**Background**

A company that fits out museum halls and exhibition stands wants a hanging indoor kinetic sculpture: a slim boat with three pairs of slowly flapping wings. Visitors stand below it and see the mechanism. It builds to order, 12 pieces a year.

**Goals**

- Widest wingspan between 1,300 and 1,700 mm, hull no longer than 2,000 mm, and at least 150 mm of daylight between neighbouring wings.
- The wings beat like a bird's: tips rise and fall at least 500 mm, and the wing roots at least 50 mm.
- Left and right wings mirror each other. The three pairs beat out of step.
- Up to 15 beats a minute, eight hours a day, 250 days a year.
- Wings come off for shipping, and worn bearings can be renewed, with hand tools.

**Constraints**

- Mass at most 6 kg.
- It hangs on 1.2 mm wire ropes from grippers that can be placed anywhere on the stand's roof. From roof to lowest wing tip: at most 1,700 mm. It must stay up if any one rope breaks.
- Supply is 24 V DC through a 5 mm two-core cable from the roof. A stop switch at floor level belongs to the stand. Power at most 25 W.
- If somebody holds a wing while it runs, nothing may break.
- Dry indoor air, 10 to 30 °C.
- Cost aim: 5,000 euros a piece for parts and assembly.
- The maker is a small sheet-metal and machining shop. It will pay for simple hand-made forms, but not for moulds or press tools. One fitter assembles each piece.

# The design

## What the beat asks for

Fifteen beats a minute for 2,000 hours is 1.8 million cycles a year. The wings are light, so running torque is small. The hard case is a visitor holding one wing: the whole drive torque then goes into one linkage. A hung hull also reacts to every uneven force, so true mirroring matters mechanically as well as visually.

Heights below are from the shoulder pivots.

## One motor or six, one crank or two

| Choice | Option | Result |
|---|---|---|
| Drive | A servo on each wing | Six drives and cables to buy, and two motions a wing if the root is to rise. Loses on cost |
| | **One gearmotor, cranks and links** | One drive; the phase is held by metal |
| Wing motion | Wing hinged at the hull | Enough tip travel, but the root rises 0 mm of the 50 asked |
| | **Eight-bar linkage** | Root and blade angle both move |
| Crankshafts | One, on the centreline | Turns outward for one wing and inward for the other, so they don't mirror |
| | **Two, geared 1:1** | They turn opposite ways, so the wings mirror |
| Hull | Moulded shell | Needs a mould |
| | **Bent plywood rails, folded panels** | Needs one bending form |

Three stations stand 450 mm apart. With blades 238 mm wide, this leaves 212 mm of daylight; a 300 mm pitch would leave 62 mm. The hull comes to 1,811 mm.

## A wing root that rises while the blade tilts

At each station a crank pin with 27.5 mm throw drives two 89 mm rods. The lower rod rocks an inner triangle on the shoulder pivot, and the triangle carries the elbow. The upper rod rocks a lever on the same pivot. Lever, top link and the short sides of both triangles are all 56 mm, so the lever's angle passes unchanged to the wing.

- The inner triangle's elbow arm swings from about -52 to 20 degrees: 56 × (sin 52° + sin 20°) = 63 mm of root travel.
- The wing tilts from about -51 to 21 degrees. The tip, 591 mm from the elbow, moves from 493 mm below the shoulders to 144 mm above them.
- Half span can't exceed 110 + 56 + 591 = 757 mm.

The links run dry on flanged polymer bushes, whose flanges also space the layers. Each thrust face has 0.2 mm of play for the thickness of cut plate.

## Torque, and a visitor's hand

The gearmotor gives 3 N m at 60 rpm. Through 22 and 76 teeth that is 10.4 N m and 17 rpm at the cranks. The wings ask an estimated 0.4 N m. The bridge on the board therefore limits current to 0.53 A, or 4.5 N m at the cranks.

On the slower, upward beat the wing turns 0.52 degrees in mid-stroke for each degree of crank, while its root sinks a little. The blade holder's pin, 247 mm from the elbow, then moves 0.121 m per radian of crank, so a wing held there pushes with 4.5 / 0.121 = 37 N. The weakest section is the tongue of the outer triangle at its first screw hole: (8 - 3.4) × 5² / 6 = 19 mm³. In 7075 at 500 MPa it bears 48 N even at the holder's far end, 198 mm away.

All 4.5 N m may pass through one line of shafts:

- **Line shaft, 4.47 mm square:** 4,500 / (0.208 × 4.47³) = 242 MPa, hence 42CrMo4.
- **Crank pin's 6 mm square in a web:** about 215 MPa on 2.3 mm of flat. 6061 yields near 275 MPa, which leaves little margin for a jam, so the webs are 7075.
- **Gear teeth, module 1:** 4.5 / 0.038 = 118 N.
- **F686 crank bearing:** two tooth forces of 126 N and half a rod's 175 N make 340 N at most in mid-stroke, against a static rating of about 440 N.

## Setting the wave with squares

The crank angles are -56, 154 and 73 degrees from front to rear. The crank pin sits 15 degrees from the journal's square in the webs and 6 degrees in the gears. With these two offsets the squares of neighbouring stations line up at a multiple of 90 degrees. Straight shafts and plain couplings then join them, and five alike webs serve each side. The price is that a coupling fits in four positions, so the fitter must set the phases before sliding it on.

Each crank is built up from two webs (in the middle station a web and a gear), a pin and pressed journals. A one-piece crank through three stations would trap the bushes. Cranks have 0.3 mm of end play each way, because the plywood rails move.

## Wings without moulds

Each blade is 0.8 mm polycarbonate, with a leaf of 342 × 238 mm and a short stalk in the holders. Its keel is 4 mm deep and is draped warm with the camber over one form. Area times thickness gives about 60 g. The tip should sag about 4 mm, an estimate to be tested. Two bamboo holders clamp the blade between two spring-steel strips, and spring pins fix the angle.

## Pieces, materials and processes

At 12 a year everything is cut from sheet or bar, which suits the cost aim.

| Pieces | Material | Process and what it asks |
|---|---|---|
| Frame, pinion and motor plates, motor flange | Aluminium 6061, 3 mm | Laser, then seats bored in one set-up |
| Rods, levers, inner triangles, cheeks | Aluminium 6061 | Laser, reamed; flat shapes only |
| Outer triangles | Aluminium 7075, 8 mm | Laser, elbow lapped by mill |
| Crank webs | Aluminium 7075, 5 mm | Laser, broached |
| Crank gears, pinion | 42CrMo4 | Hobbed; the rim stays clear for the hob |
| Line shafts, drive journals | 42CrMo4 | Bar, squares milled |
| End journals | C45 | Turned, one square milled |
| Couplings | Aluminium 7075 | Turned, broached through |
| Crank and shoulder pins, collars, link pins and posts, pivot sleeves | Stainless 303 | Turned; the crank pins' squares milled |
| Frame spacers, rail sleeves | Aluminium 6061 | Turned |
| Hull rails | Plywood, 4 mm | Laser, bent hot over a form |
| Cross bars, gussets, belly panels, deck | Aluminium 5052, 1 to 1.5 mm | Laser; folded, except the flat deck |
| Arm strips | Spring steel 301, 1.5 mm | Laser, one bend |
| Blade holders | Bamboo, 2.5 mm | Laser along the grain |
| Blades | Polycarbonate, 0.8 mm | Laser, draped |

Gearmotor, bearings, bushes, index sensor, connector, eye bolts, ropes and fasteners are bought. The controller board comes from a board line.

## Ropes and the one cable

Four ropes rise from eye bolts at the end stations, and a fifth from a bridle at the front. Front ropes lean forward and rear ropes aft. The supply cable is tied to the left rear rope and plugs into the deck. Short leads run from the board to socket, motor and sensor. No wire runs along a wing.

## Building it and getting back in

1. Press bearings, journals, bushes and clinch nuts on the bench.
2. Build each linkage on its crank, then close it between two plates.
3. Fit the cross bars, and the drive unit to the middle station.
4. Stand the stations in a cradle, set the phases, and slide on shafts and couplings.
5. Fit one rail, the belly panels and gussets, then the other rail. The rails set the spacing.
6. Push the cranks forward, lock the couplings, and fit deck and eyes.
7. Pin and screw on the wings.

With a belly panel off, motor and board are reached from below. Two screws free the drive unit. For a bush or crank bearing, the couplings slide back and the station comes out. That is slow work.

## Check against the brief

| Target | Verdict |
|---|---|
| Widest span 1,300 to 1,700 mm | Met: about 1,510 mm |
| Length 2,000 mm | Met: 1,811 mm |
| Daylight 150 mm | Met: 212 mm |
| Tip travel 500 mm, root 50 mm | Met: about 635 and 63 mm |
| Mirrored, pairs out of step | Met by gears and squares |
| 15 beats a minute | Met: 17 at the motor's rated 60 rpm |
| 1.8 million cycles a year | To be tested. The dry bushes wear, and so do the gearmotor's brushes; its maker must state their life against 2,000 hours a year |
| Hand tools | Wings: met, with a hex key, a spanner and a punch. Bearings: to be tested, since bushes and link posts are pressed in and must come out with a punch or a vice |
| Mass 6 kg | To be weighed: budget 4.3 kg, sum of pieces estimated at 4.9 kg |
| Roof to lowest tip 1,700 mm | Met: 1,020 + 493 = 1,513 mm |
| One rope broken | To be tested: eyes are rated 40 kg each; swages and clinch nuts need a pull test |
| 24 V, 25 W | Met: 24 × (0.53 + 0.04) = 14 W, with the bridge at its limit |
| Dry air, 10 to 30 °C | To be tested: the blades may creep at the warm end |
| Held wing | To be tested. In mid-stroke 37 N stands against the tongue's 48 N. Near the ends of the stroke the cranks push harder; there the design relies on the hung hull rolling away, at an estimated 5 N. The force on the tongue must be worked out for the worst crank angle before release; if the hull doesn't yield soon enough, the torque limit must come down |
| 5,000 euros | Not costed. One motor, cut sheet and simple forms serve it |

One more weak spot remains: the M2.5 screw heads bear on bare plywood and can only be snug. They need washers, which aren't in the model yet.

design.py (build123d, millimetres) builds the pieces and their assembly, and ends with product, the parts list, where each made piece names the folder of its shop programs. Its other words: bodies: what moves as one, the first standing still; joins: how the copies of a body hold; joints: a tree, each at 0 in the pose drawn; flexible: thin and springy; loops: pins that close a linkage; couples: gears, screws, belts and cables; cables: drawn only; order: each copy with the way it comes from, and how far; show: about six seconds of the product at work; stands: false if it is held, hung or bolted down; mounted: what a wall, door or bench holds; yearly: how many are made in a year; spec: the ratings, loads, sizes and flows of such a product; drives: what moves each axis; tools: tool points with their payload. Part 1 of 2:

FILE: design.py
"""Hung kinetic sculpture: a slim boat with three pairs of flapping wings.

One gearmotor turns two meshing crank gears, and with them two crankshafts that run through three stations.
At each station a crank pin works an eight-bar linkage, which lifts and tilts one wing.
x runs across the hull, y from prow to stern, z up. Heights in the hull are taken from the shoulder pivots.
"""
import math
from collections import defaultdict, namedtuple
from functools import cache

from build123d import *


# ---- Skeleton
HEIGHT = 341.5  # shoulder pivots above the lowest wing tip; the piece hangs free
STATION = 450  # from one pair of wings to the next
SHOULDER_X = 110
CRANK_X, CRANK_Z = 38, 20
THROW = 27.5
ROD = 89  # upper and lower rod
BAR = 56  # lever, top link, and the short sides of both triangles
PHASES = (-56, 154, 73)  # crank angles of the front, middle and rear pair, from outward toward up

# ---- Fits and stock holes
PLAY = 0.2  # end play at each thrust face, for the thickness of cut plate
RUN = 0.05  # off a pin that runs in a bush
SLIP = 0.03  # off a shaft that is pushed into a reamed hole
SNUG = 0.01  # off a journal in its bearing, g6, and off a square that clocks a web
TIGHT = 0.03  # onto a shaft that is pressed in
LEAD = 0.3  # lead-in chamfer
M2_5, M3, M4, M5 = 2.5, 3, 4, 5  # all screws are locked; M4 is tightened to 1 N m, M3 to 0.5, and M2.5 on plywood only snug
M2_5_CLEAR, M3_CLEAR, M4_CLEAR, M4_CORE = 2.9, 3.4, 4.5, 3.3
SINK = 2.24  # head of an ISO 10642 screw, in diameters
CLINCH_HOLE = {M2_5: 4.2, M3: 4.2, M4: 5.4}

# ---- Bought bushes and bearings
BUSH_BORE, BUSH_OD, BUSH_FLANGE, BUSH_FLANGE_T = 6, 8, 12, 1  # sold oversize for an 8 H7 seat; drawn as pressed in
BIG_BORE, BIG_OD, BIG_FLANGE = 8, 10, 15  # the bushes of the big ends
BEARING_BORE, BEARING_OD, BEARING_W = 6, 13, 5  # F686, drawn as two rings without its balls
BEARING_FLANGE, BEARING_FLANGE_T, BEARING_RING = 15, 1.1, 8
BEARING_SEAT = BEARING_OD - 0.01  # 13 M7
JOURNAL_D = BEARING_BORE - SNUG  # every journal slides in, so that no force goes through the balls and the plates lift off

# ---- Frame plates
PLATE_T, PLATE_GAP = 3, 26
PLATE_IN = PLATE_GAP / 2
PLATE_OUT = PLATE_IN + PLATE_T
BEARING_OUT = PLATE_OUT + BEARING_FLANGE_T
BEARING_IN = BEARING_OUT - BEARING_W
PLATE_LOBE = 10  # radius round a shoulder pivot
PLATE_KEEL = -25.5  # lowest point of the bowed edge
PLATE_KNEE = (75, 62)  # top of the slanted edge
PLATE_TAB_X, PLATE_TOP = 60, 84
PLATE_RIM = 13  # metal outside a side window
SIDE_WINDOW = ((17, -12), (76, 35))  # inner and upper corner, before rounding
MID_WINDOW = (33, 17.5, -6)  # half width, top, bottom, before rounding
SLOT_X, SLOT_L, SLOT_W = 38, 21, 2  # tie slots under the cross bar
SPACER_Z = (55, 40, -10)  # the middle station takes the second place instead of the first
SPACER_D, SPACER_SPIGOT, SPACER_SPIGOT_L = 7, 6, 2.5
SHOULDER_SPIGOT, SHOULDER_SPIGOT_L, SHOULDER_SOCKET, SHOULDER_MOUTH = 6.5, 0.9, 5, 5.4  # the mouth clears the screw's head, in thin plate too
BAR_SCREW_X, BAR_SCREW_Z = (-56, -16, 16, 56), 79

# ---- Links
LINK_T, LINK_W, EYE, BIG_EYE = 5, 5, 12, 14
UPPER_ROD_T, CHEEK_T, OUTER_T = 3, 2, 8
BLEND = 3  # radius where a bar meets an eye
POST_D, POST_END, POST_BOSS = 6, 4, 7.5
OUTER_BOOM = 7.5  # top of the outer triangle's lower bar
OUTER_TOE = 80  # where its long side meets the tongue
TONGUE_T, TONGUE_END = 5, 135
ELBOW_RELIEF = 10.5  # radius of the lap for the inner triangle
TONGUE_SCREWS = (95, 127)
TONGUE_PIN = sum(TONGUE_SCREWS) / 2

# Layers along the hull, from the middle of a station; every bush has its flange aft
STACK_REAR = 6
REAR_FACE = STACK_REAR - PLAY - BUSH_FLANGE_T  # aft faces of the two layers of links
SEAM = REAR_FACE - LINK_T
FRONT_FACE = SEAM - PLAY - BUSH_FLANGE_T
STACK_FRONT = FRONT_FACE - UPPER_ROD_T - PLAY
LAP_FRONT = FRONT_FACE - LINK_T - PLAY
PIN_D = BUSH_BORE - RUN
COLLAR_D, SLEEVE_FLANGE = 9, 1  # collars are wider than a bush, so that they hold the link itself

# ---- Cranks and shafts
WEB_T, WEB_R, WEB_RIM, WEB_HUB = 5, 33, 5, 8
WEB_IN = STACK_REAR
WEB_OUT = WEB_IN + WEB_T
SPOKES, SPOKE_W, PIN_BOSS = 6, 5, 7
SQUARE = 6  # in a web, for the journal and for the crank pin
JOURNAL_SQUARE_L, PIN_SQUARE_L, PIN_MOUTH = 4.8, 2.6, 5  # the mouth clears the crank screw's head, in a thin web too
WEB_SQUARE = 15  # the journal's square leads the crank pin by this in an aft web and lags in a front web, which sets the wave
GEAR_SQUARE = (PHASES[2] - WEB_SQUARE - PHASES[1] + 45) % 90 - 45
END_PLAY = 0.3  # of a crank, each way; it takes up the movement of the plywood rails
JOURNAL_AT = WEB_OUT - JOURNAL_SQUARE_L
SHAFT_D, SHAFT_SQUARE, SHAFT_LEAD, SHAFT_GAP = 6, 4.5, 1.1, 1
COUPLING_AT, COUPLING_D, COUPLING_L, COUPLING_SCREW = 18, 14, 15, 3.5  # beside a station, clear of the belly panel
COUPLING_GRIP = (COUPLING_L - SHAFT_GAP) / 2
SHAFT_AT = COUPLING_AT + COUPLING_GRIP + SHAFT_GAP
SHAFT_L = STATION - 2 * SHAFT_AT
SHAFT_SQUARE_L = COUPLING_L + SHAFT_GAP  # a coupling slides right back onto it, which frees the station
SET_SCREW_L = 5

# ---- Gears and motor
MODULE, GEAR_TEETH, PINION_TEETH, BACKLASH = 1, 76, 22, 0.1  # the teeth run greased
GEAR_WINDOW = 33
LEFT_GEAR_TURN = 180 / GEAR_TEETH  # half a tooth, so that mirrored cranks mesh
PINION_ANGLE = 122  # from the right crankshaft
PINION_REACH = MODULE * (GEAR_TEETH + PINION_TEETH) / 2
PINION_X = CRANK_X + PINION_REACH * math.cos(math.radians(PINION_ANGLE))
PINION_Z = CRANK_Z + PINION_REACH * math.sin(math.radians(PINION_ANGLE))
PINION_FACE, PINION_HUB, PINION_HUB_END, PINION_BORE_L, PINION_SCREW = 6, 16, 19, 15, 9
PINION_BEARING_IN = PLATE_IN - BEARING_FLANGE_T  # this bearing has its flange inside, captive between the plate and the pinion's neck
PINION_BEARING_OUT = PINION_BEARING_IN + BEARING_W
PINION_PLAY = 0.5  # from the neck to that bearing; the pinion is locked on its shaft with a 5 mm gauge between it and the motor flange
PINION_NECK_END = WEB_OUT + PINION_BEARING_IN - PINION_PLAY
PINION_L = WEB_OUT + PINION_BEARING_OUT
MOTOR_D, MOTOR_GEARBOX, MOTOR_CAN, MOTOR_ENCODER = 36, 39.5, 57, 14
MOTOR_SHAFT, MOTOR_FLAT, MOTOR_FLAT_L, MOTOR_SHAFT_L = 8, 7, 15, 20
MOTOR_BOSS, MOTOR_BOSS_H, MOTOR_PCD, MOTOR_THREAD_L, MOTOR_PLUG = 22, 2.5, 28, 7, 7
MOTOR_PILOT = MOTOR_BOSS + 0.1
PINION_PASSAGE = MODULE * (PINION_TEETH + 2) + 1
FLANGE_R, FLANGE_REACH, FLANGE_EAR, FLANGE_ANGLE = 19, 25, 9, 30  # the pinion's bearing centres the flange
MAGNET_D, MAGNET_L, MAGNET_SEAT = 4, 3, 4.1  # index magnet in the left gear
SENSOR_FACE, SENSOR_L, SENSOR_PITCH = WEB_OUT + 1, 25, 0.5

# ---- Arms and blades
STRIP_T, STRIP_BEND = 1.5, 6
STRIP_START, STRIP_WAIST, STRIP_PAD, STRIP_TAPER = 88, 6, 10, 10
KINK_AT, KINK = 182, 6  # the arm droops from here, by so many degrees; blade sizes start here
HOLDER_START, HOLDER_L, HOLDER_W, HOLDER_T = 25, 86, 18, 2.5
HOLDER_SCREWS = (37, 93)
HOLDER_PIN = sum(HOLDER_SCREWS) / 2
STRIP_END = 101
ARM_PIN, ARM_PIN_L, ARM_PIN_WALL = 3, 10, 0.6  # ISO 8752 spring pins, between each pair of screws; their holes are drilled through the stack in a jig that sets the arm's angle
BLADE_T, BLADE_ROOT, BLADE_TIP = 0.8, 68, 410  # drawn without the 4 mm that the tip sags under its own weight
BLADE_ROOT_R, BLADE_SIDE_R, BLADE_TIP_R = 80, 400, 119
# Across the blade: a flat spine at the bottom of a keel 4 mm deep, which carries it, then a camber, and a vane that falls to the edge
BLADE_FLAT, KEEL_R, KEEL_ANGLE, KEEL_LAND = 10, 20, 18, 1
BLADE_CAMBER, BLADE_SWEEP = 60, 25  # radius and angle
VEINS, VEIN_FAN, VEIN_FROM, VEIN_MARGIN, VEIN_W, VEIN_DEPTH = 15, 6.5, 55, 12, 0.5, 0.3

# ---- Hull
RAIL_T, RAIL_X, RAIL_FLAT = 4, 96, 22  # inner face amidships, and half the flat there
BAY_ANGLE, BAY_ROLL, BAY_RUN = 3.3, 600, 415
BOW_ANGLE, BOW_ROLL, BOW_GAP = 12, 1800, 0.1
RAIL_TOP = ((0, 104), (200, 104), (370, 107), (480, 109), (590, 109), (760, 105))  # y, z: arcs through these, on to the tip
RAIL_TIP = (98, 86)  # top and bottom
STERN_LIFT = 14  # the stern repeats the prow, so much higher
RAIL_RAKE = 12.5  # slope of the lower edge at the bow
RAIL_BELLY, RAIL_ARCH = 32, 69  # lower edge in a bay, and over a station
RAIL_BAY, ARCH_RUN = (100, 350), 70  # ends of the deep part of a bay; length of an arch's haunch
RAIL_BARB, BARB_RUN = 612, 90  # the barb under the bow, and its haunch
EAR_SCREW_Z = {0: (80, 95), STATION: (82, 99)}  # at the middle station, and at the other two
RAIL_SLEEVE, RAIL_SLEEVE_HOLE = 6, 6.2  # a flanged sleeve takes each ear screw's clamp, so that the plywood isn't crushed
GUSSET_SCREWS, GUSSET_SCREW_Z = (82, 132), 84  # from the tip
SKIN_SCREWS, SKIN_SCREW_PITCH, SKIN_SCREW_Z = 6, 44, 50

BRACKET_T, BRACKET_BEND = 1.5, 1.5  # cross bars and gussets
BAR_BOTTOM, BAR_TOP = 63.5, 87.5
EAR_L, EAR_TOP, BAR_NOTCH = 24, 105, 7.5
EYE_X = 38
GUSSET_BASE, GUSSET_NOSE, GUSSET_DROP, GUSSET_WALL = (85, 159), 24, 2, (8, 40)  # along its slope, from the tip

SKIN_T, SKIN_Z, SKIN_TOP = 1, 11, 62
SKIN_Y, SKIN_L = 223, 362  # middle and length of a belly panel
SKIN_BILGE, SKIN_BILGE_R, SKIN_LAND, SKIN_CHINE_R = 20, 30, 5, 4
STAR_ROUND = 3
STAR_END = ((4, 46), (47, 161))  # half width and y of an end window's tip and base
STAR_SIDE = ((16, 10), (61, 8), (52, 104), (61, 104))  # corners of a side window, before the taper

DECK_T, DECK_PAD, DECK_GAP = 1, 60, 2
DECK_SLOT = 6  # under the eyes, so that the rails alone space the stations
STRINGER = (28, 50)
EYE_RING, EYE_WIRE, EYE_COLLAR, EYE_COLLAR_H, EYE_SHANK = 10, 3, 8, 3, 8  # M4 eye bolt

# ---- Electrics
BOARD_L, BOARD_W, BOARD_T, BOARD_HOLE, BOARD_INSET = 70, 54, 1.6, 3.2, 4.5
BOARD_Y, STANDOFF_L = 232, 10
BOARD_PLUGS = {"supply": (18, 1), "index": (14, -1), "motor": (-10, -1)}  # along the board's aft (1) or front (-1) edge
SOCKET_AT, SOCKET_THREAD, SOCKET_HOLE, SOCKET_FRONT, SOCKET_BACK = (-56, 400), 12, 12.2, 9.5, 10  # GX12
PLUG_L = 34

# ---- Rigging: where the five lines and the cable meet the stand's roof, x and y
# The front lines lean forward and the rear lines aft. Their tails run into the stand's cable grippers, which level and lower the piece
ROOF_Z = 1020
BRIDLE_Z = 124
FRONT_ANCHORS, REAR_ANCHORS, BRIDLE_ANCHOR = ((-325, -520), (255, -520)), ((-190, 515), (200, 515)), (65, -520)
ROPE_D, FERRULE_D, FERRULE_L, FERRULES = 1.2, 3.5, 6, (10, 38)  # so far from the eye; each line loops through its eye and is swaged double, drawn single
CABLE_D = 5
CABLE_RISE = ((-95, 468, 435), (-107, 475, 530), (-129, 487, 690), (-145, 494, 785))  # beside the left rear line, up to the tie
CABLE_SWAG = ((-185, 500, 885), (-230, 505, 925), (-310, 510, 965), (-390, 515, ROOF_Z))
TIE_Z, TIE_W, TIE_T, TIE_HEAD = 845, 2.5, 1, (3.6, 5, 4.7)

BASE = (Align.CENTER, Align.CENTER, Align.MIN)


# ======================================================================== Helpers
def sin(degrees):
    return math.sin(math.radians(degrees))


def cos(degrees):
    return math.cos(math.radians(degrees))


def tan(degrees):
    return math.tan(math.radians(degrees))


def polar(radius, degrees, centre=(0, 0)):
    return (centre[0] + radius * cos(degrees), centre[1] + radius * sin(degrees))


def heading(a, b):
    return math.degrees(math.atan2(b[1] - a[1], b[0] - a[0]))


def corners(sketch):
    """The vertices at which an outline has a kink."""
    found = []
    for vertex in sketch.vertices():
        ways = [e.tangent_at(t) for e in sketch.edges() for t in (0, 1) if (e @ t - Vector(vertex)).length < 1e-5]
        if len(ways) == 2 and abs(ways[0].dot(ways[1])) < 0.999:
            found.append(vertex)
    return ShapeList(found)


def near(sketch, *points):
    return [sketch.vertices().sort_by_distance((*p, 0))[0] for p in points]


def mouths(part, *diameters):
    """The rims of a part's holes of these diameters."""
    return part.edges().filter_by(GeomType.CIRCLE).filter_by(lambda e: e.is_closed and round(2 * e.radius, 3) in diameters)


def both_ends(length):
    """Places on the two end faces of a piece that stands on z = 0, each with its z axis into the metal."""
    return Location(), Pos(0, 0, length) * Rot(180, 0, 0)


def countersink(mouth, *places):
    """Sinks a mouth of 90 degrees into the part being built."""
    with Locations(*places):
        Cone(mouth / 2, 0, mouth / 2, align=BASE, mode=Mode.SUBTRACT)


def lathe_section(steps, bore=0, lead=LEAD):
    """Half the section of a turned piece along z. steps: (diameter, where it ends); both ends have a lead-in."""
    points, start = [(bore / 2, 0)], 0
    for diameter, end in steps:
        points += [(diameter / 2, start), (diameter / 2, end)]
        start = end
    with BuildSketch(Plane.XZ) as section:
        Polygon(*points, (bore / 2, start), align=None)
        chamfer(near(section, points[1], points[-1]), lead)
    return section.sketch


# A flange starts at the edge from a to b of its parent and lies to the left of it; a positive angle folds it up.
Flange = namedtuple("Flange", "a b angle radius face children", defaults=(None, ()))


def edge_frame(flange):
    return Pos(*flange.a) * Rot(0, 0, heading(flange.a, flange.b))


def bend_height(flange, thickness):
    return thickness + flange.radius if flange.angle > 0 else -flange.radius


def flange_frame(flange, thickness):
    """Where a flange's own sketch lies once it is folded."""
    height = bend_height(flange, thickness)
    return edge_frame(flange) * Pos(0, 0, height) * Rot(flange.angle, 0, 0) * Pos(0, 0, -height)


def fold(flange, thickness, parent=Location()):
    """Adds a bend, its flange and the flanges on that to the part being built."""
    edge, frame = parent * edge_frame(flange), parent * flange_frame(flange, thickness)
    with BuildSketch(Plane(edge * Rot(90, 0, 0))) as section:
        Rectangle(math.dist(flange.a, flange.b), thickness, align=(Align.MIN, Align.MIN))
    axis = Axis((0, 0, bend_height(flange, thickness)), (math.copysign(1, flange.angle), 0, 0)).located(edge)
    revolve(section.sketch, axis, abs(flange.angle))
    extrude(frame * flange.face, thickness, dir=Plane(frame).z_dir)
    for child in flange.children:
        fold(child, thickness, frame)


def local(frame, point):
    """A point of the parent, in a frame's own coordinates."""
    return tuple(Plane(frame).to_local_coords(Vector(point)))


# ======================================================================== Frame plates
@cache
def plate_blank():
    lobe = (SHOULDER_X, 0)
    bow = (SHOULDER_X**2 + PLATE_KEEL**2 - PLATE_LOBE**2) / (2 * (-PLATE_KEEL - PLATE_LOBE))  # radius of the bowed edge
    centre = (0, PLATE_KEEL + bow)
    slant = heading(lobe, PLATE_KNEE) - math.degrees(math.acos(PLATE_LOBE / math.dist(lobe, PLATE_KNEE)))
    low, high = polar(PLATE_LOBE, heading(centre, lobe), lobe), polar(PLATE_LOBE, slant, lobe)
    inner, upper = SIDE_WINDOW
    with BuildSketch() as window:
        rim = polar(-PLATE_RIM, slant, PLATE_KNEE)
        apex = Axis((*inner, 0), (*polar(1, heading(inner, upper)), 0)).intersect(Axis((*rim, 0), (*polar(1, slant + 90), 0)))
        apex = (apex.X, apex.Y)
        Polygon(apex, polar(-100, heading(inner, upper), apex), polar(-100, slant + 90, apex), align=None)
        with Locations(centre):
            Circle(bow - PLATE_RIM, mode=Mode.INTERSECT)
        fillet(near(window, apex), 8)
        fillet(near(window, inner), 5)
        fillet(near(window, lobe), 3)
    half, top, bottom = MID_WINDOW
    with BuildSketch() as middle:
        Polygon((0, bottom), (half, top), (-half, top), align=None)
        fillet(near(middle, (0, bottom)), 10)
        fillet(near(middle, (half, top), (-half, top)), 3)
    with BuildSketch() as blank:
        with BuildLine():
            RadiusArc((0, PLATE_KEEL), low, -bow)
            ThreePointArc(low, polar(PLATE_LOBE, 0, lobe), high)
            Polyline(high, PLATE_KNEE, (PLATE_TAB_X, PLATE_KNEE[1]), (PLATE_TAB_X, PLATE_TOP), (0, PLATE_TOP), (0, PLATE_KEEL))
        make_face()
        fillet(near(blank, PLATE_KNEE, (PLATE_TAB_X, PLATE_KNEE[1]), (PLATE_TAB_X, PLATE_TOP)), 1.5)
        add(window.sketch, mode=Mode.SUBTRACT)
        mirror(about=Plane.YZ)
        add(middle.sketch, mode=Mode.SUBTRACT)
    return blank.sketch


CRANK_HOLES = [(-CRANK_X, CRANK_Z), (CRANK_X, CRANK_Z)]
SHOULDER_HOLES = [(-SHOULDER_X, 0), (SHOULDER_X, 0)]
SLOTS = [(-SLOT_X, PLATE_KNEE[1]), (SLOT_X, PLATE_KNEE[1])]
BAR_HOLES = [(x, BAR_SCREW_Z) for x in BAR_SCREW_X]
MOTOR_AT = (-PINION_X, PINION_Z)  # the motor plate faces aft
MOTOR_HOLES = [polar(MOTOR_PCD / 2, 45 + 90 * k) for k in range(4)]
FLANGE_HOLES = [(-FLANGE_REACH, 0), (FLANGE_REACH, 0)]
FLANGE_SCREWS = [polar(x, -FLANGE_ANGLE, MOTOR_AT) for x, _ in FLANGE_HOLES]
SENSOR_AT = (CRANK_X, CRANK_Z + THROW)


def frame_plate(bearings, spacers, tapped):
    """z = 0 is the face toward the links."""
    with BuildPart() as plate:
        extrude(plate_blank(), PLATE_T)
        with BuildSketch():
            with Locations(*SLOTS):
                SlotOverall(SLOT_L, SLOT_W)
        extrude(amount=PLATE_T, mode=Mode.SUBTRACT)
        with Locations(Plane.XY.offset(PLATE_T)):
            with Locations(*bearings):
                CounterSinkHole(BEARING_SEAT / 2, BEARING_OD / 2 + LEAD, counter_sink_angle=90)  # for an F686 bearing
            with Locations(*[(0, z) for z in spacers]):
                Hole(SPACER_SPIGOT / 2)
            with Locations(*SHOULDER_HOLES):
                CounterSinkHole(SHOULDER_SPIGOT / 2, SINK * M4 / 2, counter_sink_angle=90)
            with Locations(*tapped):
                Hole(M3 / 2)
    return plate.part


def make_frame_plate():
    return frame_plate(CRANK_HOLES, SPACER_Z, BAR_HOLES)


def make_pinion_plate():
    with BuildPart() as plate:
        add(frame_plate([*CRANK_HOLES, (PINION_X, PINION_Z)], SPACER_Z, BAR_HOLES))
        countersink(BEARING_OD + 2 * LEAD, Pos(PINION_X, PINION_Z))  # the pinion's bearing goes in from the inner face
    return plate.part


def make_motor_plate():
    with BuildPart() as plate:
        add(frame_plate(CRANK_HOLES, SPACER_Z[1:], FLANGE_SCREWS))
        with Locations(MOTOR_AT):
            Hole(PINION_PASSAGE / 2)
        with Locations(SENSOR_AT):
            Hole(M5 / 2)  # M5 x 0.5 for the index sensor
    return plate.part


@cache
def flange_blank():
    with BuildSketch() as blank:
        Circle(FLANGE_R)
        SlotCenterToCenter(2 * FLANGE_REACH, FLANGE_EAR)
        fillet(corners(blank), BLEND)
    return blank.sketch


def make_motor_flange():
    """z = 0 lies on the gearbox. Two screws free it from the motor plate, with gearmotor and pinion on it."""
    with BuildPart() as flange:
        extrude(flange_blank(), PLATE_T, dir=(0, 0, 1))
        Hole(MOTOR_PILOT / 2)  # centring boss of the 36 mm gearmotor
        with Locations(*FLANGE_HOLES):
            Hole(M3_CLEAR / 2)
        with Locations(*[(*at, PLATE_T) for at in MOTOR_HOLES]):
            CounterSinkHole(M3_CLEAR / 2, SINK * M3 / 2, counter_sink_angle=90)
    return flange.part


# ======================================================================== Turned pieces
TAP_L = 10  # M4 threads, from each end
SPACER_STEPS = [(SPACER_SPIGOT - SLIP, SPACER_SPIGOT_L), (SPACER_D, SPACER_SPIGOT_L + PLATE_GAP), (SPACER_SPIGOT - SLIP, 2 * SPACER_SPIGOT_L + PLATE_GAP)]
SHOULDER_PIN_AT = -PLATE_IN - SHOULDER_SPIGOT_L
SHOULDER_PIN_STEPS = [(SHOULDER_SPIGOT - SLIP, SHOULDER_SPIGOT_L), (COLLAR_D, LAP_FRONT - SHOULDER_PIN_AT), (PIN_D, STACK_REAR + SHOULDER_SOCKET - SHOULDER_PIN_AT)]
SHOULDER_COLLAR_STEPS = [(COLLAR_D, PLATE_IN - STACK_REAR), (SHOULDER_SPIGOT - SLIP, PLATE_IN + SHOULDER_SPIGOT_L - STACK_REAR)]
RAIL_SLEEVE_STEPS = [(COLLAR_D, SLEEVE_FLANGE), (RAIL_SLEEVE, SLEEVE_FLANGE + RAIL_T)]
SLEEVE_STEPS, SLEEVE_BORE = [(COLLAR_D, SLEEVE_FLANGE), (PIN_D, SLEEVE_FLANGE + SEAM - LAP_FRONT)], 4.1
LINK_PIN_STEPS = [(PIN_D, STACK_REAR - STACK_FRONT)]
POST_STEPS = [(POST_END + TIGHT, CHEEK_T), (POST_D, CHEEK_T + STACK_REAR - STACK_FRONT), (POST_END + TIGHT, 2 * CHEEK_T + STACK_REAR - STACK_FRONT)]
CRANK_PIN_STEPS = [(BIG_BORE - RUN, 2 * (WEB_IN + PIN_SQUARE_L))]
JOURNAL_COLLAR = (BEARING_RING, BEARING_IN - END_PLAY - JOURNAL_AT)
END_JOURNAL_STEPS = [JOURNAL_COLLAR, (JOURNAL_D, BEARING_OUT + END_PLAY - JOURNAL_AT)]
DRIVE_JOURNAL_STEPS = [JOURNAL_COLLAR, (JOURNAL_D, COUPLING_AT + COUPLING_GRIP - JOURNAL_AT)]
SHAFT_STEPS = [(SHAFT_D, SHAFT_L)]
COUPLING_STEPS = [(COUPLING_D, COUPLING_L)]
PINION_STEPS = [(MODULE * (PINION_TEETH + 2), PINION_FACE), (PINION_HUB, PINION_HUB_END), (BEARING_RING, PINION_NECK_END), (JOURNAL_D, PINION_L)]
# Drive squares: across flats, and length
CRANK_PIN_END, JOURNAL_INNER_END = (SQUARE - SNUG, PIN_SQUARE_L), (SQUARE + TIGHT, JOURNAL_SQUARE_L)
JOURNAL_OUTER_END, SHAFT_END = (SHAFT_SQUARE - SLIP, COUPLING_GRIP), (SHAFT_SQUARE - SLIP, SHAFT_SQUARE_L)


def turned(steps, bore=0):
    with BuildPart() as piece:
        revolve(lathe_section(steps, bore), Axis.Z)
    return piece.part


def tapped_both_ends(steps):
    with BuildPart() as piece:
        revolve(lathe_section(steps), Axis.Z)
        Hole(M4_CORE / 2)  # the tap drill runs right through
        with Locations(Pos(0, 0, steps[-1][1]), Rot(180, 0, 0)):
            with Locations((0, 0, -TAP_L)):
                Cylinder(M4 / 2, TAP_L, align=BASE, mode=Mode.SUBTRACT)
    return piece.part


def make_frame_spacer():
    return tapped_both_ends(SPACER_STEPS)


def make_shoulder_pin():
    with BuildPart() as pin:
        add(tapped_both_ends(SHOULDER_PIN_STEPS))
        countersink(SHOULDER_MOUTH, Location())
    return pin.part


def make_shoulder_collar():
    """A cap on the shoulder pin's aft end: the screw clamps the pin on its floor, and its face on the plate."""
    front, aft = both_ends(SHOULDER_COLLAR_STEPS[-1][1])
    with BuildPart() as collar:
        revolve(lathe_section(SHOULDER_COLLAR_STEPS, SLEEVE_BORE), Axis.Z)
        Cylinder(BUSH_BORE / 2, SHOULDER_SOCKET, align=BASE, mode=Mode.SUBTRACT)
        countersink(BUSH_BORE + 2 * LEAD, front)
        countersink(SHOULDER_MOUTH, aft)
    return collar.part


def make_rail_sleeve():
    return turned(RAIL_SLEEVE_STEPS, M3_CLEAR)


def make_pivot_sleeve():
    return turned(SLEEVE_STEPS, SLEEVE_BORE)


def make_link_pin():
    return turned(LINK_PIN_STEPS, M4)


def make_link_post():
    return turned(POST_STEPS)


def square_cut(flats, length):
    """What the mill takes off a round end at z = 0, to leave a drive square with its lead-in."""
    with BuildPart() as square:
        Box(flats, flats, length, align=BASE)
        chamfer(square.edges().group_by(Axis.Z)[0], LEAD)
    with BuildPart() as waste:
        Cylinder(flats, length, align=BASE)
        add(square.part, mode=Mode.SUBTRACT)
    return waste.part


def make_crank_pin():
    """Its squares clock the two webs and carry the torque across; a screw draws each web onto its shoulder."""
    ends = both_ends(CRANK_PIN_STEPS[-1][1])
    with BuildPart() as pin:
        revolve(lathe_section(CRANK_PIN_STEPS, M4), Axis.Z)
        with Locations(*ends):
            add(square_cut(*CRANK_PIN_END), mode=Mode.SUBTRACT)
        countersink(PIN_MOUTH, *ends)
    return pin.part


def make_end_journal():
    with BuildPart() as journal:
        revolve(lathe_section(END_JOURNAL_STEPS, M4), Axis.Z)
        add(square_cut(*JOURNAL_INNER_END), mode=Mode.SUBTRACT)
    return journal.part


def make_drive_journal():
    with BuildPart() as journal:
        revolve(lathe_section(DRIVE_JOURNAL_STEPS), Axis.Z)
        for end, square in zip(both_ends(DRIVE_JOURNAL_STEPS[-1][1]), (JOURNAL_INNER_END, JOURNAL_OUTER_END)):
            with Locations(end):
                add(square_cut(*square), mode=Mode.SUBTRACT)
    return journal.part


def make_line_shaft():
    with BuildPart() as shaft:
        revolve(lathe_section(SHAFT_STEPS, lead=SHAFT_LEAD), Axis.Z)
        with Locations(*both_ends(SHAFT_L)):
            add(square_cut(*SHAFT_END), mode=Mode.SUBTRACT)
    return shaft.part


def make_coupling():
    """Its square bore carries the torque; the set screws only take up the play and keep it in place."""
    with BuildPart() as coupling:
        revolve(lathe_section(COUPLING_STEPS), Axis.Z)
        Box(SHAFT_SQUARE, SHAFT_SQUARE, COUPLING_L, align=BASE, mode=Mode.SUBTRACT)
        countersink(SHAFT_SQUARE + 2 * LEAD, *both_ends(COUPLING_L))
        with Locations(*[Pos(0, 0, COUPLING_L / 2 + way * COUPLING_SCREW) * Rot(0, 90, 0) for way in (-1, 1)]):
            Cylinder(M4 / 2, COUPLING_D, align=BASE, mode=Mode.SUBTRACT)
    return coupling.part


# ======================================================================== Cranks and gears
@cache
def toothed(count):
    """Involute teeth of 20 degrees, the first one on +x."""
    pitch = MODULE * count / 2
    base, root, tip = pitch * cos(20), pitch - 1.25 * MODULE, pitch + MODULE
    roll = lambda r: math.tan(math.acos(base / r)) - math.acos(base / r)
    half = lambda r: math.degrees((math.pi * MODULE / 2 - BACKLASH) / (2 * pitch) + roll(pitch) - roll(max(r, base)))
    radii, foot = (max(root, base), pitch, tip), root - MODULE
    with BuildSketch() as tooth:
        with BuildLine():
            ThreePointArc(*[polar(r, half(r)) for r in radii])
            Polyline((foot, 0), polar(foot, half(root)), polar(radii[0], half(root)))
            mirror(about=Plane.XZ)
            RadiusArc(polar(tip, -half(tip)), polar(tip, half(tip)), -tip)
        make_face()
    with BuildSketch() as wheel:
        Circle(root)
        with PolarLocations(0, count):
            add(tooth.sketch)
    return wheel.sketch


@cache
def wheel_windows(radius, bosses):
    """The windows between the spokes; bosses: angles at which the rim swells round a hole."""
    with BuildSketch() as windows:
        Circle(radius)
        Circle(WEB_HUB, mode=Mode.SUBTRACT)
        with PolarLocations(radius / 2, SPOKES, bosses[0]):
            Rectangle(radius + 2, SPOKE_W, mode=Mode.SUBTRACT)
        with Locations(*[polar(THROW, angle) for angle in bosses]):
            Circle(PIN_BOSS, mode=Mode.SUBTRACT)
        fillet(corners(windows), 1.2)
    return windows.sketch


def wheel_mouths(bosses):
    """The countersinks of a wheel's outer and inner face, each as place and diameter. A second boss holds the magnet."""
    pin, *magnet = [polar(THROW, angle) for angle in bosses]
    outer = [((0, 0), SQUARE + 2 * LEAD), (pin, SINK * M4), *[(at, MAGNET_SEAT + 2 * LEAD) for at in magnet]]
    return outer, [(pin, SQUARE + 2 * LEAD)]


def crank_wheel(rim, window, bosses, side):
    """side: 1 on the right crankshaft, where the face toward the bearing is the underside, and -1 on the left."""
    with BuildPart() as wheel:
        with BuildSketch():
            add(rim)
            add(wheel_windows(window, bosses), mode=Mode.SUBTRACT)
            Rectangle(SQUARE, SQUARE, mode=Mode.SUBTRACT)
            with PolarLocations(THROW, 1, bosses[0]):
                Rectangle(SQUARE, SQUARE, mode=Mode.SUBTRACT)
            for angle in bosses[1:]:
                with Locations(polar(THROW, angle)):
                    Circle(MAGNET_SEAT / 2, mode=Mode.SUBTRACT)
        extrude(amount=WEB_T)
        for face, sinks in zip(both_ends(WEB_T)[::side], wheel_mouths(bosses)):
            for at, mouth in sinks:
                countersink(mouth, Pos(*at) * face)
    return wheel.part


# Each wheel has the journal's square along x and y, and its crank pin at the first of these angles.
WEB_BOSSES = (-WEB_SQUARE,)
RIGHT_GEAR_BOSSES = (-GEAR_SQUARE,)
LEFT_GEAR_BOSSES = (-GEAR_SQUARE, 180 - GEAR_SQUARE)


def crank_web(side):
    with BuildSketch() as rim:
        Circle(WEB_R)
    return crank_wheel(rim.sketch, WEB_R - WEB_RIM, WEB_BOSSES, side)


def make_right_crank_web():
    return crank_web(1)


def make_left_crank_web():
    return crank_web(-1)


def make_right_crank_gear():
    return crank_wheel(toothed(GEAR_TEETH), GEAR_WINDOW, RIGHT_GEAR_BOSSES, 1)


def make_left_crank_gear():
    return crank_wheel(toothed(GEAR_TEETH).rotate(Axis.Z, LEFT_GEAR_TURN), GEAR_WINDOW, LEFT_GEAR_BOSSES, -1)


def make_pinion():
    with BuildPart() as pinion:
        revolve(lathe_section(PINION_STEPS), Axis.Z)
        with BuildSketch():
            Circle(MODULE * PINION_TEETH)
            add(toothed(PINION_TEETH), mode=Mode.SUBTRACT)
        extrude(amount=PINION_FACE, mode=Mode.SUBTRACT)
        Cylinder(MOTOR_SHAFT / 2, PINION_BORE_L, align=BASE, mode=Mode.SUBTRACT)  # H7 for the motor's 8 mm D-shaft
        chamfer(mouths(pinion, MOTOR_SHAFT).sort_by(Axis.Z)[0], LEAD)
        with Locations(Pos(0, 0, PINION_SCREW) * Rot(0, 90, 0)):
            Cylinder(M4 / 2, PINION_HUB, align=BASE, mode=Mode.SUBTRACT)
    return pinion.part


# ======================================================================== Links
@cache
def link_blank(length, boss=0, first_eye=EYE):
    with BuildSketch() as blank:
        with Locations((length / 2, 0)):
            Rectangle(length, LINK_W)
            if boss:
                Circle(boss / 2)
        Circle(first_eye / 2)
        with Locations((length, 0)):
            Circle(EYE / 2)
        fillet(corners(blank), BLEND)
    return blank.sketch


def flat_link(blank, thickness, holes):
    with BuildPart() as link:
        extrude(blank, thickness / 2, both=True)
        for at, diameter in holes:
            with Locations(at):
                Hole(diameter / 2)
        if seats := mouths(link, BUSH_OD, BIG_OD):
            chamfer(seats, LEAD)
    return link.part


INNER_EYES = [(0, 0), (BAR, 0), (0, BAR)]  # shoulder, heel, elbow
INNER_HOLES = [(at, BUSH_OD) for at in INNER_EYES]
LEVER_HOLES = [((0, 0), BUSH_OD), ((BAR, 0), BUSH_OD)]
UPPER_ROD_HOLES = [((0, 0), BIG_OD), ((ROD, 0), BUSH_OD)]
LOWER_ROD_HOLES = [((0, 0), BIG_OD), ((ROD, 0), M4)]
TONGUE_HOLES = [*[(x, M3_CLEAR) for x in TONGUE_SCREWS], (TONGUE_PIN, ARM_PIN)]
CHEEK_HOLES = [((0, 0), SLEEVE_BORE), ((BAR / 2, 0), POST_END), ((BAR, 0), SLEEVE_BORE)]


@cache
def inner_blank():
    edge, far = LINK_W / 2, BAR - LINK_W / 2 * (1 + math.sqrt(2))
    with BuildSketch() as window:
        Polygon((edge, edge), (far, edge), (edge, far), align=None)
        fillet(near(window, (0, 0)), EYE / 2 + 1)
        fillet(corners(window), LINK_W / 2)
    with BuildSketch() as blank:
        Polygon(*INNER_EYES, align=None)
        offset(amount=edge)
        with Locations(*INNER_EYES):
            Circle(EYE / 2)
        fillet(corners(blank), BLEND)
        add(window.sketch, mode=Mode.SUBTRACT)
    return blank.sketch


def make_inner_triangle():
    return flat_link(inner_blank(), LINK_T, INNER_HOLES)


def make_lever():
    return flat_link(link_blank(BAR), LINK_T, LEVER_HOLES)


def make_upper_rod():
    return flat_link(link_blank(ROD, first_eye=BIG_EYE), UPPER_ROD_T, UPPER_ROD_HOLES)


def make_lower_rod():
    return flat_link(link_blank(ROD, first_eye=BIG_EYE), LINK_T, LOWER_ROD_HOLES)


def make_top_link_cheek():
    return flat_link(link_blank(BAR, POST_BOSS), CHEEK_T, CHEEK_HOLES)


@cache
def outer_blank():
    """The elbow is the origin, the peak lies on +y and the tongue along +x."""
    edge, half, peak = LINK_W / 2, TONGUE_T / 2, (0, BAR)
    toe = (OUTER_TOE, half)
    slope = heading(toe, peak) - math.degrees(math.asin(edge / math.dist(toe, peak)))
    under = polar(LINK_W, slope + 90, toe)
    at_x = lambda x: (x, under[1] + (x - under[0]) * tan(slope))
    point = (under[0] + (OUTER_BOOM - under[1]) / tan(slope), OUTER_BOOM)
    haunch = ELBOW_RELIEF + LINK_W
    with BuildSketch() as window:
        Polygon((edge, haunch), (haunch - edge, OUTER_BOOM), point, at_x(edge), align=None)
        fillet(window.vertices(), LINK_W / 2)
    with BuildSketch() as blank:
        Polygon((-edge, -half), (TONGUE_END, -half), (TONGUE_END, half), toe, polar(edge, slope - 90, peak), (-edge, BAR), align=None)
        with Locations((0, 0), peak):
            Circle(EYE / 2)
        fillet(corners(blank).filter_by(lambda v: v.X < STRIP_START), BLEND)
        fillet(corners(blank), 1)
        add(window.sketch, mode=Mode.SUBTRACT)
    return blank.sketch


def outer_triangle(side):
    """side: the face, +z or -z, that is lapped for the inner triangle."""
    with BuildPart() as outer:
        extrude(outer_blank(), OUTER_T / 2, both=True)
        with BuildSketch(Plane.XY.offset(side * (LINK_T - OUTER_T / 2))):
            Circle(ELBOW_RELIEF)
        extrude(amount=side * OUTER_T, mode=Mode.SUBTRACT)
        Hole(M4 / 2)
        with Locations((0, BAR)):
            Hole(BUSH_OD / 2)
        chamfer(mouths(outer, BUSH_OD), LEAD)
        for x, diameter in TONGUE_HOLES:
            with Locations(Pos(x, 0) * Rot(90, 0, 0)):
                Cylinder(diameter / 2, 2 * TONGUE_T, mode=Mode.SUBTRACT)
    return outer.part


def make_right_outer_triangle():
    return outer_triangle(1)


def make_left_outer_triangle():
    return outer_triangle(-1)


# ======================================================================== Arms and blades
BLADE_FRAME = Pos(KINK_AT, 0, 0) * Rot(0, KINK, 0)
HOLDER_FACE = BLADE_T / 2 + HOLDER_T
STRIP_LEVELS = {"upper": (TONGUE_T / 2, HOLDER_FACE), "lower": (-TONGUE_T / 2 - STRIP_T, -HOLDER_FACE - STRIP_T)}  # underside at tongue and holder


@cache
def strip_sheet(which):
    at_tongue, at_holder = STRIP_LEVELS[which]
    bend_at = KINK_AT + (at_holder - at_tongue * cos(KINK)) / sin(KINK) - STRIP_BEND * tan(KINK / 2)
    waist, pad = STRIP_WAIST / 2, STRIP_PAD / 2
    with BuildSketch() as root:
        Polygon((STRIP_START, 0), (bend_at, 0), (bend_at, waist), (TONGUE_END + STRIP_TAPER, waist), (TONGUE_END, OUTER_T / 2), (STRIP_START, OUTER_T / 2), align=None)
        mirror(about=Plane.XZ)
        fillet(corners(root).filter_by(lambda v: v.X < bend_at - 1), 1.5)
        with Locations(*[(x, 0) for x in TONGUE_SCREWS]):
            Circle(M3_CLEAR / 2, mode=Mode.SUBTRACT)
    flange = Flange((bend_at, waist), (bend_at, -waist), -KINK, STRIP_BEND)
    frame = Pos(0, 0, at_tongue) * flange_frame(flange, STRIP_T)
    along = lambda u: local(frame, (BLADE_FRAME * Pos(u, 0, at_holder)).position)[1]
    with BuildSketch() as tail:
        Polygon((0, 0), (waist, 0), (waist, along(HOLDER_START - STRIP_TAPER)), (pad, along(HOLDER_START)), (pad, along(STRIP_END)), (0, along(STRIP_END)), align=None)
        mirror(about=Plane.YZ)
        fillet(corners(tail).filter_by(lambda v: v.Y > 1), 2)
        with Locations(*[(0, along(u)) for u in HOLDER_SCREWS]):
            Circle(M3_CLEAR / 2, mode=Mode.SUBTRACT)
    return root.sketch, [flange._replace(face=tail.sketch.translate((waist, 0)))]


def folded(sheet, thickness):
    base, flanges = sheet
    with BuildPart() as piece:
        extrude(base, thickness, dir=(0, 0, 1))
        for flange in flanges:
            fold(flange, thickness)
    return piece.part


def strip_pins(which):
    """Where the two spring pins meet a strip's underside."""
    at_tongue, at_holder = STRIP_LEVELS[which]
    return [Pos(TONGUE_PIN, 0), Pos(0, 0, -at_tongue) * BLADE_FRAME * Pos(HOLDER_PIN, 0, at_holder)]


def arm_strip(which):
    with BuildPart() as strip:
        add(folded(strip_sheet(which), STRIP_T))
        with Locations(*strip_pins(which)):
            Cylinder(ARM_PIN / 2, ARM_PIN_L, mode=Mode.SUBTRACT)
    return strip.part


def make_upper_arm_strip():
    return arm_strip("upper")


def make_lower_arm_strip():
    return arm_strip("lower")


@cache
def holder_blank():
    with BuildSketch() as blank:
        with Locations((HOLDER_START + HOLDER_L / 2, 0)):
            RectangleRounded(HOLDER_L, HOLDER_W, 2)
        with Locations(*[(u, 0) for u in HOLDER_SCREWS]):
            Circle(M3_CLEAR / 2, mode=Mode.SUBTRACT)
    return blank.sketch


def make_blade_holder():
    with BuildPart() as holder:
        extrude(holder_blank(), HOLDER_T)
        with Locations((HOLDER_PIN, 0)):
            Hole(ARM_PIN / 2)
    return holder.part


BLADE_HOLES = [(u, 0) for u in (*HOLDER_SCREWS, HOLDER_PIN)]


@cache
def blade_outline():
    """An egg of four tangent arcs, with a stalk that lies in the holder."""
    root, tip = (BLADE_ROOT + BLADE_ROOT_R, 0), (BLADE_TIP - BLADE_TIP_R, 0)
    a, b, span = BLADE_SIDE_R - BLADE_ROOT_R, BLADE_SIDE_R - BLADE_TIP_R, tip[0] - root[0]
    centre = polar(a, -math.degrees(math.acos((a * a + span * span - b * b) / (2 * a * span))), root)
    near_root, near_tip = (polar(BLADE_SIDE_R, heading(centre, p), centre) for p in (root, tip))
    with BuildSketch() as outline:
        with BuildLine():
            RadiusArc((BLADE_ROOT, 0), near_root, BLADE_ROOT_R)
            RadiusArc(near_root, near_tip, BLADE_SIDE_R)
            RadiusArc(near_tip, (BLADE_TIP, 0), BLADE_TIP_R)
            mirror(about=Plane.XZ)
        make_face()
        add(holder_blank())
        fillet(corners(outline), 2)
        with Locations(*BLADE_HOLES):
            Circle(M3_CLEAR / 2, mode=Mode.SUBTRACT)
    return outline.sketch


@cache
def blade_veins():
    """Lines that fan out from the root, as start and end."""
    veins, rim = [], blade_outline().face().outer_wire()
    for angle in [(k - (VEINS - 1) / 2) * VEIN_FAN for k in range(VEINS)]:
        ray = Axis((BLADE_ROOT, 0, 0), (*polar(1, angle), 0))
        reach = max((p - ray.position).dot(ray.direction) for e in rim.edges() for p in e.find_intersection_points(ray))
        veins.append((polar(VEIN_FROM, angle, (BLADE_ROOT, 0)), polar(reach - VEIN_MARGIN, angle, (BLADE_ROOT, 0))))
    return veins


def blade_section(height):
    """Half the blade's section at a height over its underside: the middle, and the ends of spine, keel bend, land, camber and vane."""
    bend = polar(KEEL_R + BLADE_T - height, KEEL_ANGLE - 90, (BLADE_FLAT, KEEL_R + BLADE_T))
    land = polar(KEEL_LAND, KEEL_ANGLE, bend)
    centre = polar(BLADE_CAMBER + height, KEEL_ANGLE - 90, land)
    brow = polar(BLADE_CAMBER + height, 90 + KEEL_ANGLE - BLADE_SWEEP, centre)
    return (0, height), (BLADE_FLAT, height), bend, land, brow, polar(BLADE_TIP_R, KEEL_ANGLE - BLADE_SWEEP, brow)


def camber(low, high):
    """A band across the blade, between two heights over its underside."""
    with BuildSketch(Plane.YZ) as band:
        with BuildLine():
            for height in (low, high):
                middle, spine, bend, land, brow, edge = blade_section(height)
                Line(middle, spine)
                RadiusArc(spine, bend, -(KEEL_R + BLADE_T - height))
                Line(bend, land)
                RadiusArc(land, brow, BLADE_CAMBER + height)
                Line(brow, edge)
            for end in (0, -1):
                Line(blade_section(low)[end], blade_section(high)[end])
        make_face()
        mirror(about=Plane.YZ)
    return band.sketch


def make_blade():
    with BuildPart() as scores:
        extrude(camber(-1, VEIN_DEPTH), BLADE_TIP, dir=(1, 0, 0))
        with BuildSketch():
            for start, end in blade_veins():
                with Locations(start):
                    Rectangle(math.dist(start, end), VEIN_W, heading(start, end), align=(Align.MIN, Align.CENTER))
        extrude(amount=20, both=True, mode=Mode.INTERSECT)
    with BuildPart() as blade:
        extrude(camber(0, BLADE_T), BLADE_TIP + 1, dir=(1, 0, 0))
        extrude(blade_outline(), 20, both=True, mode=Mode.INTERSECT)
        add(scores.part, mode=Mode.SUBTRACT)
    return blade.part


# ======================================================================== Hull
def rail_path():
    """The inner face of the right rail from amidships aft: x, y and its angle to the keel, at the ends of each straight and roll."""
    path = [(RAIL_X, 0, 0), (RAIL_X, RAIL_FLAT, 0)]
    for radius, angle, run in ((BAY_ROLL, BAY_ANGLE, BAY_RUN), (BOW_ROLL, BOW_ANGLE, None)):
        x, y, before = path[-1]
        x, y = x - radius * (cos(before) - cos(angle)), y + radius * (sin(angle) - sin(before))
        run = run or (x - BOW_GAP) / sin(angle)
        path += [(x, y, angle), (x - run * sin(angle), y + run * cos(angle), angle)]
    return path


RAIL_PATH = rail_path()
TIP_Y = RAIL_PATH[-1][1]


def on_rail(y, z):
    """A place on a straight of the right rail's inner face; its z axis points out of the hull."""
    x0, y0, angle = next(a for a, b in zip(RAIL_PATH[::2], RAIL_PATH[1::2]) if abs(y) <= b[1])
    outward = (cos(angle), math.copysign(sin(angle), y), 0)
    return Location(Plane((x0 - (abs(y) - y0) * tan(angle), y, z), x_dir=(0, 0, 1), z_dir=outward))


EAR_SCREWS = [(y, z) for y in (-STATION, 0, STATION) for z in EAR_SCREW_Z[abs(y)]]
NOSE_SCREWS = [(end * (TIP_Y - back), GUSSET_SCREW_Z + lift) for end, lift in ((-1, 0), (1, STERN_LIFT)) for back in GUSSET_SCREWS]
BELLY_SCREWS = [(end * (sum(RAIL_BAY) / 2 + (k - (SKIN_SCREWS - 1) / 2) * SKIN_SCREW_PITCH), SKIN_SCREW_Z) for end in (-1, 1) for k in range(SKIN_SCREWS)]
RAIL_HOLES = [(*at, RAIL_SLEEVE_HOLE) for at in EAR_SCREWS] + [(*at, M2_5_CLEAR) for at in NOSE_SCREWS + BELLY_SCREWS]

def rail_half(tip, lift):
    """Half a rail seen from the side, out to y = tip: a sheer line above, an arch over each station below."""
    start, end = RAIL_BAY
    barb = (RAIL_BARB, RAIL_TIP[1] + lift - (TIP_Y - RAIL_BARB) * tan(RAIL_RAKE))
    top = [(y, z + lift * (y / TIP_Y) ** 2) for y, z in (*RAIL_TOP, (tip, RAIL_TIP[0]))]
    bottom = (tip, RAIL_TIP[1] + lift + (tip - TIP_Y) * tan(RAIL_RAKE))
    with BuildSketch() as half:
        with BuildLine():
            for k in range(0, len(top) - 1, 2):
                ThreePointArc(*top[k : k + 3])
            Polyline(top[-1], bottom, barb)
            TangentArc((RAIL_BARB - BARB_RUN, RAIL_ARCH), barb, tangent=(1, 0))
            Line((RAIL_BARB - BARB_RUN, RAIL_ARCH), (end + ARCH_RUN, RAIL_ARCH))
            TangentArc((end + ARCH_RUN, RAIL_ARCH), (end, RAIL_BELLY), tangent=(-1, 0))
            Line((end, RAIL_BELLY), (start, RAIL_BELLY))
            TangentArc((start - ARCH_RUN, RAIL_ARCH), (start, RAIL_BELLY), tangent=(1, 0))
            Polyline((start - ARCH_RUN, RAIL_ARCH), (0, RAIL_ARCH), top[0])
        make_face()
        fillet(near(half, barb, (start, RAIL_BELLY), (end, RAIL_BELLY)), 3)
    return half.sketch


@cache
def rail_side(tip):
    with BuildSketch() as side:
        mirror(rail_half(tip, 0), Plane.YZ)
        add(rail_half(tip, STERN_LIFT))
    return side.sketch


@cache
def make_right_hull_rail():
    with BuildPart() as rail:
        with BuildSketch():
            with BuildLine():
                faces = [[polar(out, angle, (x, y)) for x, y, angle in RAIL_PATH] for out in (0, RAIL_T)]
                for face, out in zip(faces, (0, RAIL_T)):
                    for k in (0, 2, 4):
                        Line(face[k], face[k + 1])
                    RadiusArc(face[1], face[2], -(BAY_ROLL + out))
                    RadiusArc(face[3], face[4], -(BOW_ROLL + out))
                Line(faces[0][-1], faces[1][-1])
                mirror(about=Plane.XZ)
            make_face()
        extrude(amount=2 * EAR_TOP, dir=(0, 0, 1))
        extrude(Plane.YZ * rail_side(TIP_Y + RAIL_T), 2 * RAIL_X, both=True, mode=Mode.INTERSECT)
        for y, z, diameter in RAIL_HOLES:
            with Locations(on_rail(y, z)):
                Cylinder(diameter / 2, 3 * RAIL_T, mode=Mode.SUBTRACT)
    return rail.part


def make_left_hull_rail():
    with BuildPart() as rail:
        mirror(make_right_hull_rail(), Plane.YZ)
    return rail.part


def bar_frame(y):
    """Where the cross bar of the station at y lies: z = 0 is its front face, and its flanges fold aft."""
    return Location(Plane((0, y - PLATE_OUT - BRACKET_T, 0), x_dir=(-1, 0, 0), z_dir=(0, 1, 0)))


@cache
def bar_sheet(y):
    setback, splay = BRACKET_T + BRACKET_BEND, BAY_ANGLE if y else 0
    half = on_rail(y, 0).position.X - (PLATE_OUT + BRACKET_T) * tan(splay) - setback * tan((90 - splay) / 2)
    top, ear_top = BAR_TOP - setback, BAR_TOP - 2 * setback
    with BuildSketch() as web:
        Polygon((0, BAR_BOTTOM), (half, BAR_BOTTOM), (half, ear_top), (half - setback, ear_top), (half - setback, top), (0, top), align=None)
        mirror(about=Plane.YZ)
        with Locations(*BAR_HOLES):
            Circle(M3_CLEAR / 2, mode=Mode.SUBTRACT)
        if not y:
            with Locations((-PINION_X, PINION_Z)):
                Circle(BAR_NOTCH, mode=Mode.SUBTRACT)
    shelf = Flange((-DECK_PAD, top), (DECK_PAD, top), 90, BRACKET_BEND)
    with BuildSketch() as face:
        Rectangle(2 * DECK_PAD, 2 * PLATE_OUT - BRACKET_BEND, align=(Align.MIN, Align.MIN))
        fillet(face.vertices().group_by(Axis.Y)[-1], 3)
        with Locations(*[(DECK_PAD + x, PLATE_OUT - BRACKET_BEND) for x in (-EYE_X, EYE_X)]):
            Circle(CLINCH_HOLE[M4] / 2, mode=Mode.SUBTRACT)
    flanges = [shelf._replace(face=face.sketch)]
    for side in (-1, 1):
        ends = [(side * half, ear_top), (side * half, BAR_BOTTOM)][::side]
        ear = Flange(*ends, 90 - splay, BRACKET_BEND)
        frame = bar_frame(y) * flange_frame(ear, BRACKET_T)
        spot = lambda z: local(frame, (-side * on_rail(y, z).position.X, y, z))[:2]
        low, root, high = spot(BAR_BOTTOM)[0], spot(ear_top)[0], spot(EAR_TOP)[0]
        outline = [(low, 0), (root, 0), (root, EAR_L / 4), (high, EAR_L / 4), (high, EAR_L), (low, EAR_L)]
        with BuildSketch() as face:
            Polygon(*outline[::-side], align=None)
            fillet(near(face, *outline[2:]), 2)
            with Locations(*[spot(z) for z in EAR_SCREW_Z[abs(y)]]):
                Circle(CLINCH_HOLE[M3] / 2, mode=Mode.SUBTRACT)
        flanges.append(ear._replace(face=face.sketch))
    return web.sketch, flanges


def make_end_cross_bar():
    return folded(bar_sheet(-STATION), BRACKET_T)


def make_middle_cross_bar():
    return folded(bar_sheet(0), BRACKET_T)


GUSSET_FRAME = Pos(0, -TIP_Y - BOW_GAP / tan(BOW_ANGLE), RAIL_TIP[1] - GUSSET_DROP) * Rot(-RAIL_RAKE, 0, 0)


@cache
def gusset_sheet():
    spread = tan(BOW_ANGLE) * cos(RAIL_RAKE)
    angle = math.degrees(math.acos(sin(BOW_ANGLE) * sin(RAIL_RAKE)))
    setback = (BRACKET_T + BRACKET_BEND) * tan(angle / 2) * math.hypot(1, spread)
    ends = {side: [(side * (y * spread - setback), y) for y in GUSSET_BASE] for side in (-1, 1)}
    with BuildSketch() as base:
        Polygon(*ends[1], *ends[-1][::-1], align=None)
    flanges = []
    for side in (-1, 1):
        wall = Flange(*ends[side][::-side], angle, BRACKET_BEND)
        frame = GUSSET_FRAME * flange_frame(wall, BRACKET_T)
        nose, tail = (local(flange_frame(wall, BRACKET_T), (side * (y * spread - setback), y, 0))[0] for y in (GUSSET_NOSE, GUSSET_BASE[1]))
        outline = [(nose, 0), (tail, 0), (tail, GUSSET_WALL[1]), (nose, GUSSET_WALL[0])]
        with BuildSketch() as face:
            Polygon(*outline[::-side], align=None)
            fillet(near(face, outline[0], *outline[2:]), 2)
            with Locations(*[local(frame, (side * on_rail(y, z).position.X, y, z))[:2] for y, z in NOSE_SCREWS if y < 0]):
                Circle(CLINCH_HOLE[M2_5] / 2, mode=Mode.SUBTRACT)
        flanges.append(wall._replace(face=face.sketch))
    return base.sketch, flanges


def make_gusset():
    return folded(gusset_sheet(), BRACKET_T)


SKIN_FRAME = Pos(0, -SKIN_Y, SKIN_Z)


@cache
def skin_sheet():
    """The fore belly panel, which widens toward +y."""
    bilge, chine = SKIN_BILGE_R + SKIN_T, SKIN_CHINE_R + SKIN_T
    inset = bilge * sin(SKIN_BILGE) + SKIN_LAND * cos(SKIN_BILGE) + chine * (1 - sin(SKIN_BILGE))
    rise = bilge * (1 - cos(SKIN_BILGE)) + SKIN_LAND * sin(SKIN_BILGE) + chine * cos(SKIN_BILGE)
    half = lambda y: on_rail(y - SKIN_Y, 0).position.X - inset / cos(BAY_ANGLE)
    ends = {side: [(side * (half(0) + y * tan(BAY_ANGLE)), y) for y in (-SKIN_L / 2, SKIN_L / 2)] for side in (-1, 1)}
    length = math.dist(*ends[1])
    with BuildSketch() as star:
        (tip_x, tip_y), (base_x, base_y) = STAR_END
        inner, beam, *far = STAR_SIDE
        for way in (-1, 1):
            Polygon(*[(tip_x, way * tip_y), (base_x, way * base_y), (-base_x, way * base_y), (-tip_x, way * tip_y)][::way], align=None)
            taper = [(x + way * y * tan(BAY_ANGLE), way * y * (1 + way * 0.08)) for x, y in (beam, *far[::-1])]
            Polygon(*[(inner[0], way * inner[1]), *taper][::way], align=None)
        mirror(about=Plane.YZ)
        fillet(corners(star), STAR_ROUND)
    with BuildSketch() as floor:
        Polygon(*ends[1], *ends[-1][::-1], align=None)
        add(star.sketch, mode=Mode.SUBTRACT)
    with BuildSketch() as land:
        Rectangle(length, SKIN_LAND, align=(Align.MIN, Align.MIN))
    flanges = []
    for side in (-1, 1):
        turn = Flange(*ends[side][::-side], SKIN_BILGE, SKIN_BILGE_R, land.sketch)
        wall = Flange((0, SKIN_LAND), (length, SKIN_LAND), 90 - SKIN_BILGE, SKIN_CHINE_R)
        frame = SKIN_FRAME * flange_frame(turn, SKIN_T) * flange_frame(wall, SKIN_T)
        with BuildSketch() as face:
            Rectangle(length, SKIN_TOP - SKIN_Z - rise, align=(Align.MIN, Align.MIN))
            fillet(face.vertices().group_by(Axis.Y)[-1], 10)
            with Locations(*[local(frame, (side * on_rail(y, z).position.X, y, z))[:2] for y, z in BELLY_SCREWS if y < 0]):
                Circle(CLINCH_HOLE[M2_5] / 2, mode=Mode.SUBTRACT)
        flanges.append(turn._replace(children=[wall._replace(face=face.sketch)]))
    return floor.sketch, flanges


def make_belly_panel():
    return folded(skin_sheet(), SKIN_T)


DECK_SCREWS = [(x, y) for y in (-STATION, 0, STATION) for x in (-EYE_X, EYE_X)]
BOARD_HOLES = [(x * (BOARD_L / 2 - BOARD_INSET), y * (BOARD_W / 2 - BOARD_INSET)) for x in (-1, 1) for y in (-1, 1)]


@cache
def deck_blank():
    """Two stringers over the fore bay; a closed lid over the aft bay, which holds the motor and the board."""
    end, clear = STATION + PLATE_OUT, PLATE_OUT + EAR_L / 2
    edge = lambda y: (on_rail(y, 0).position.X - DECK_GAP, y)
    inner, outer = STRINGER
    with BuildSketch() as deck:
        Polygon((0, -end), (outer, -end), (outer, -PLATE_OUT), (DECK_PAD, -PLATE_OUT), (DECK_PAD, clear), edge(clear + RAIL_FLAT + EAR_L / 2), edge(STATION - clear), (DECK_PAD, STATION - clear), (DECK_PAD, end), (0, end), align=None)
        mirror(about=Plane.YZ)
        with Locations((0, -STATION / 2)):
            Rectangle(2 * inner, STATION - 2 * PLATE_OUT, mode=Mode.SUBTRACT)
        fillet(corners(deck), 3)
        with Locations(*[(x, y) for x, y in DECK_SCREWS if y]):
            SlotOverall(DECK_SLOT, M4_CLEAR, 90, mode=Mode.SUBTRACT)
        for holes, diameter in (([(x, y) for x, y in DECK_SCREWS if not y], M4_CLEAR), ([(x, y + BOARD_Y) for x, y in BOARD_HOLES], M3_CLEAR), ([SOCKET_AT], SOCKET_HOLE)):
            with Locations(*holes):
                Circle(diameter / 2, mode=Mode.SUBTRACT)
    return deck.sketch


def make_deck():
    with BuildPart() as deck:
        extrude(deck_blank(), DECK_T, dir=(0, 0, 1))
    return deck.part


def make_controller_board():
    with BuildPart() as board:
        with BuildSketch():
            Rectangle(BOARD_L, BOARD_W)
            with Locations(*BOARD_HOLES):
                Circle(BOARD_HOLE / 2, mode=Mode.SUBTRACT)
        extrude(amount=BOARD_T)
    return board.part
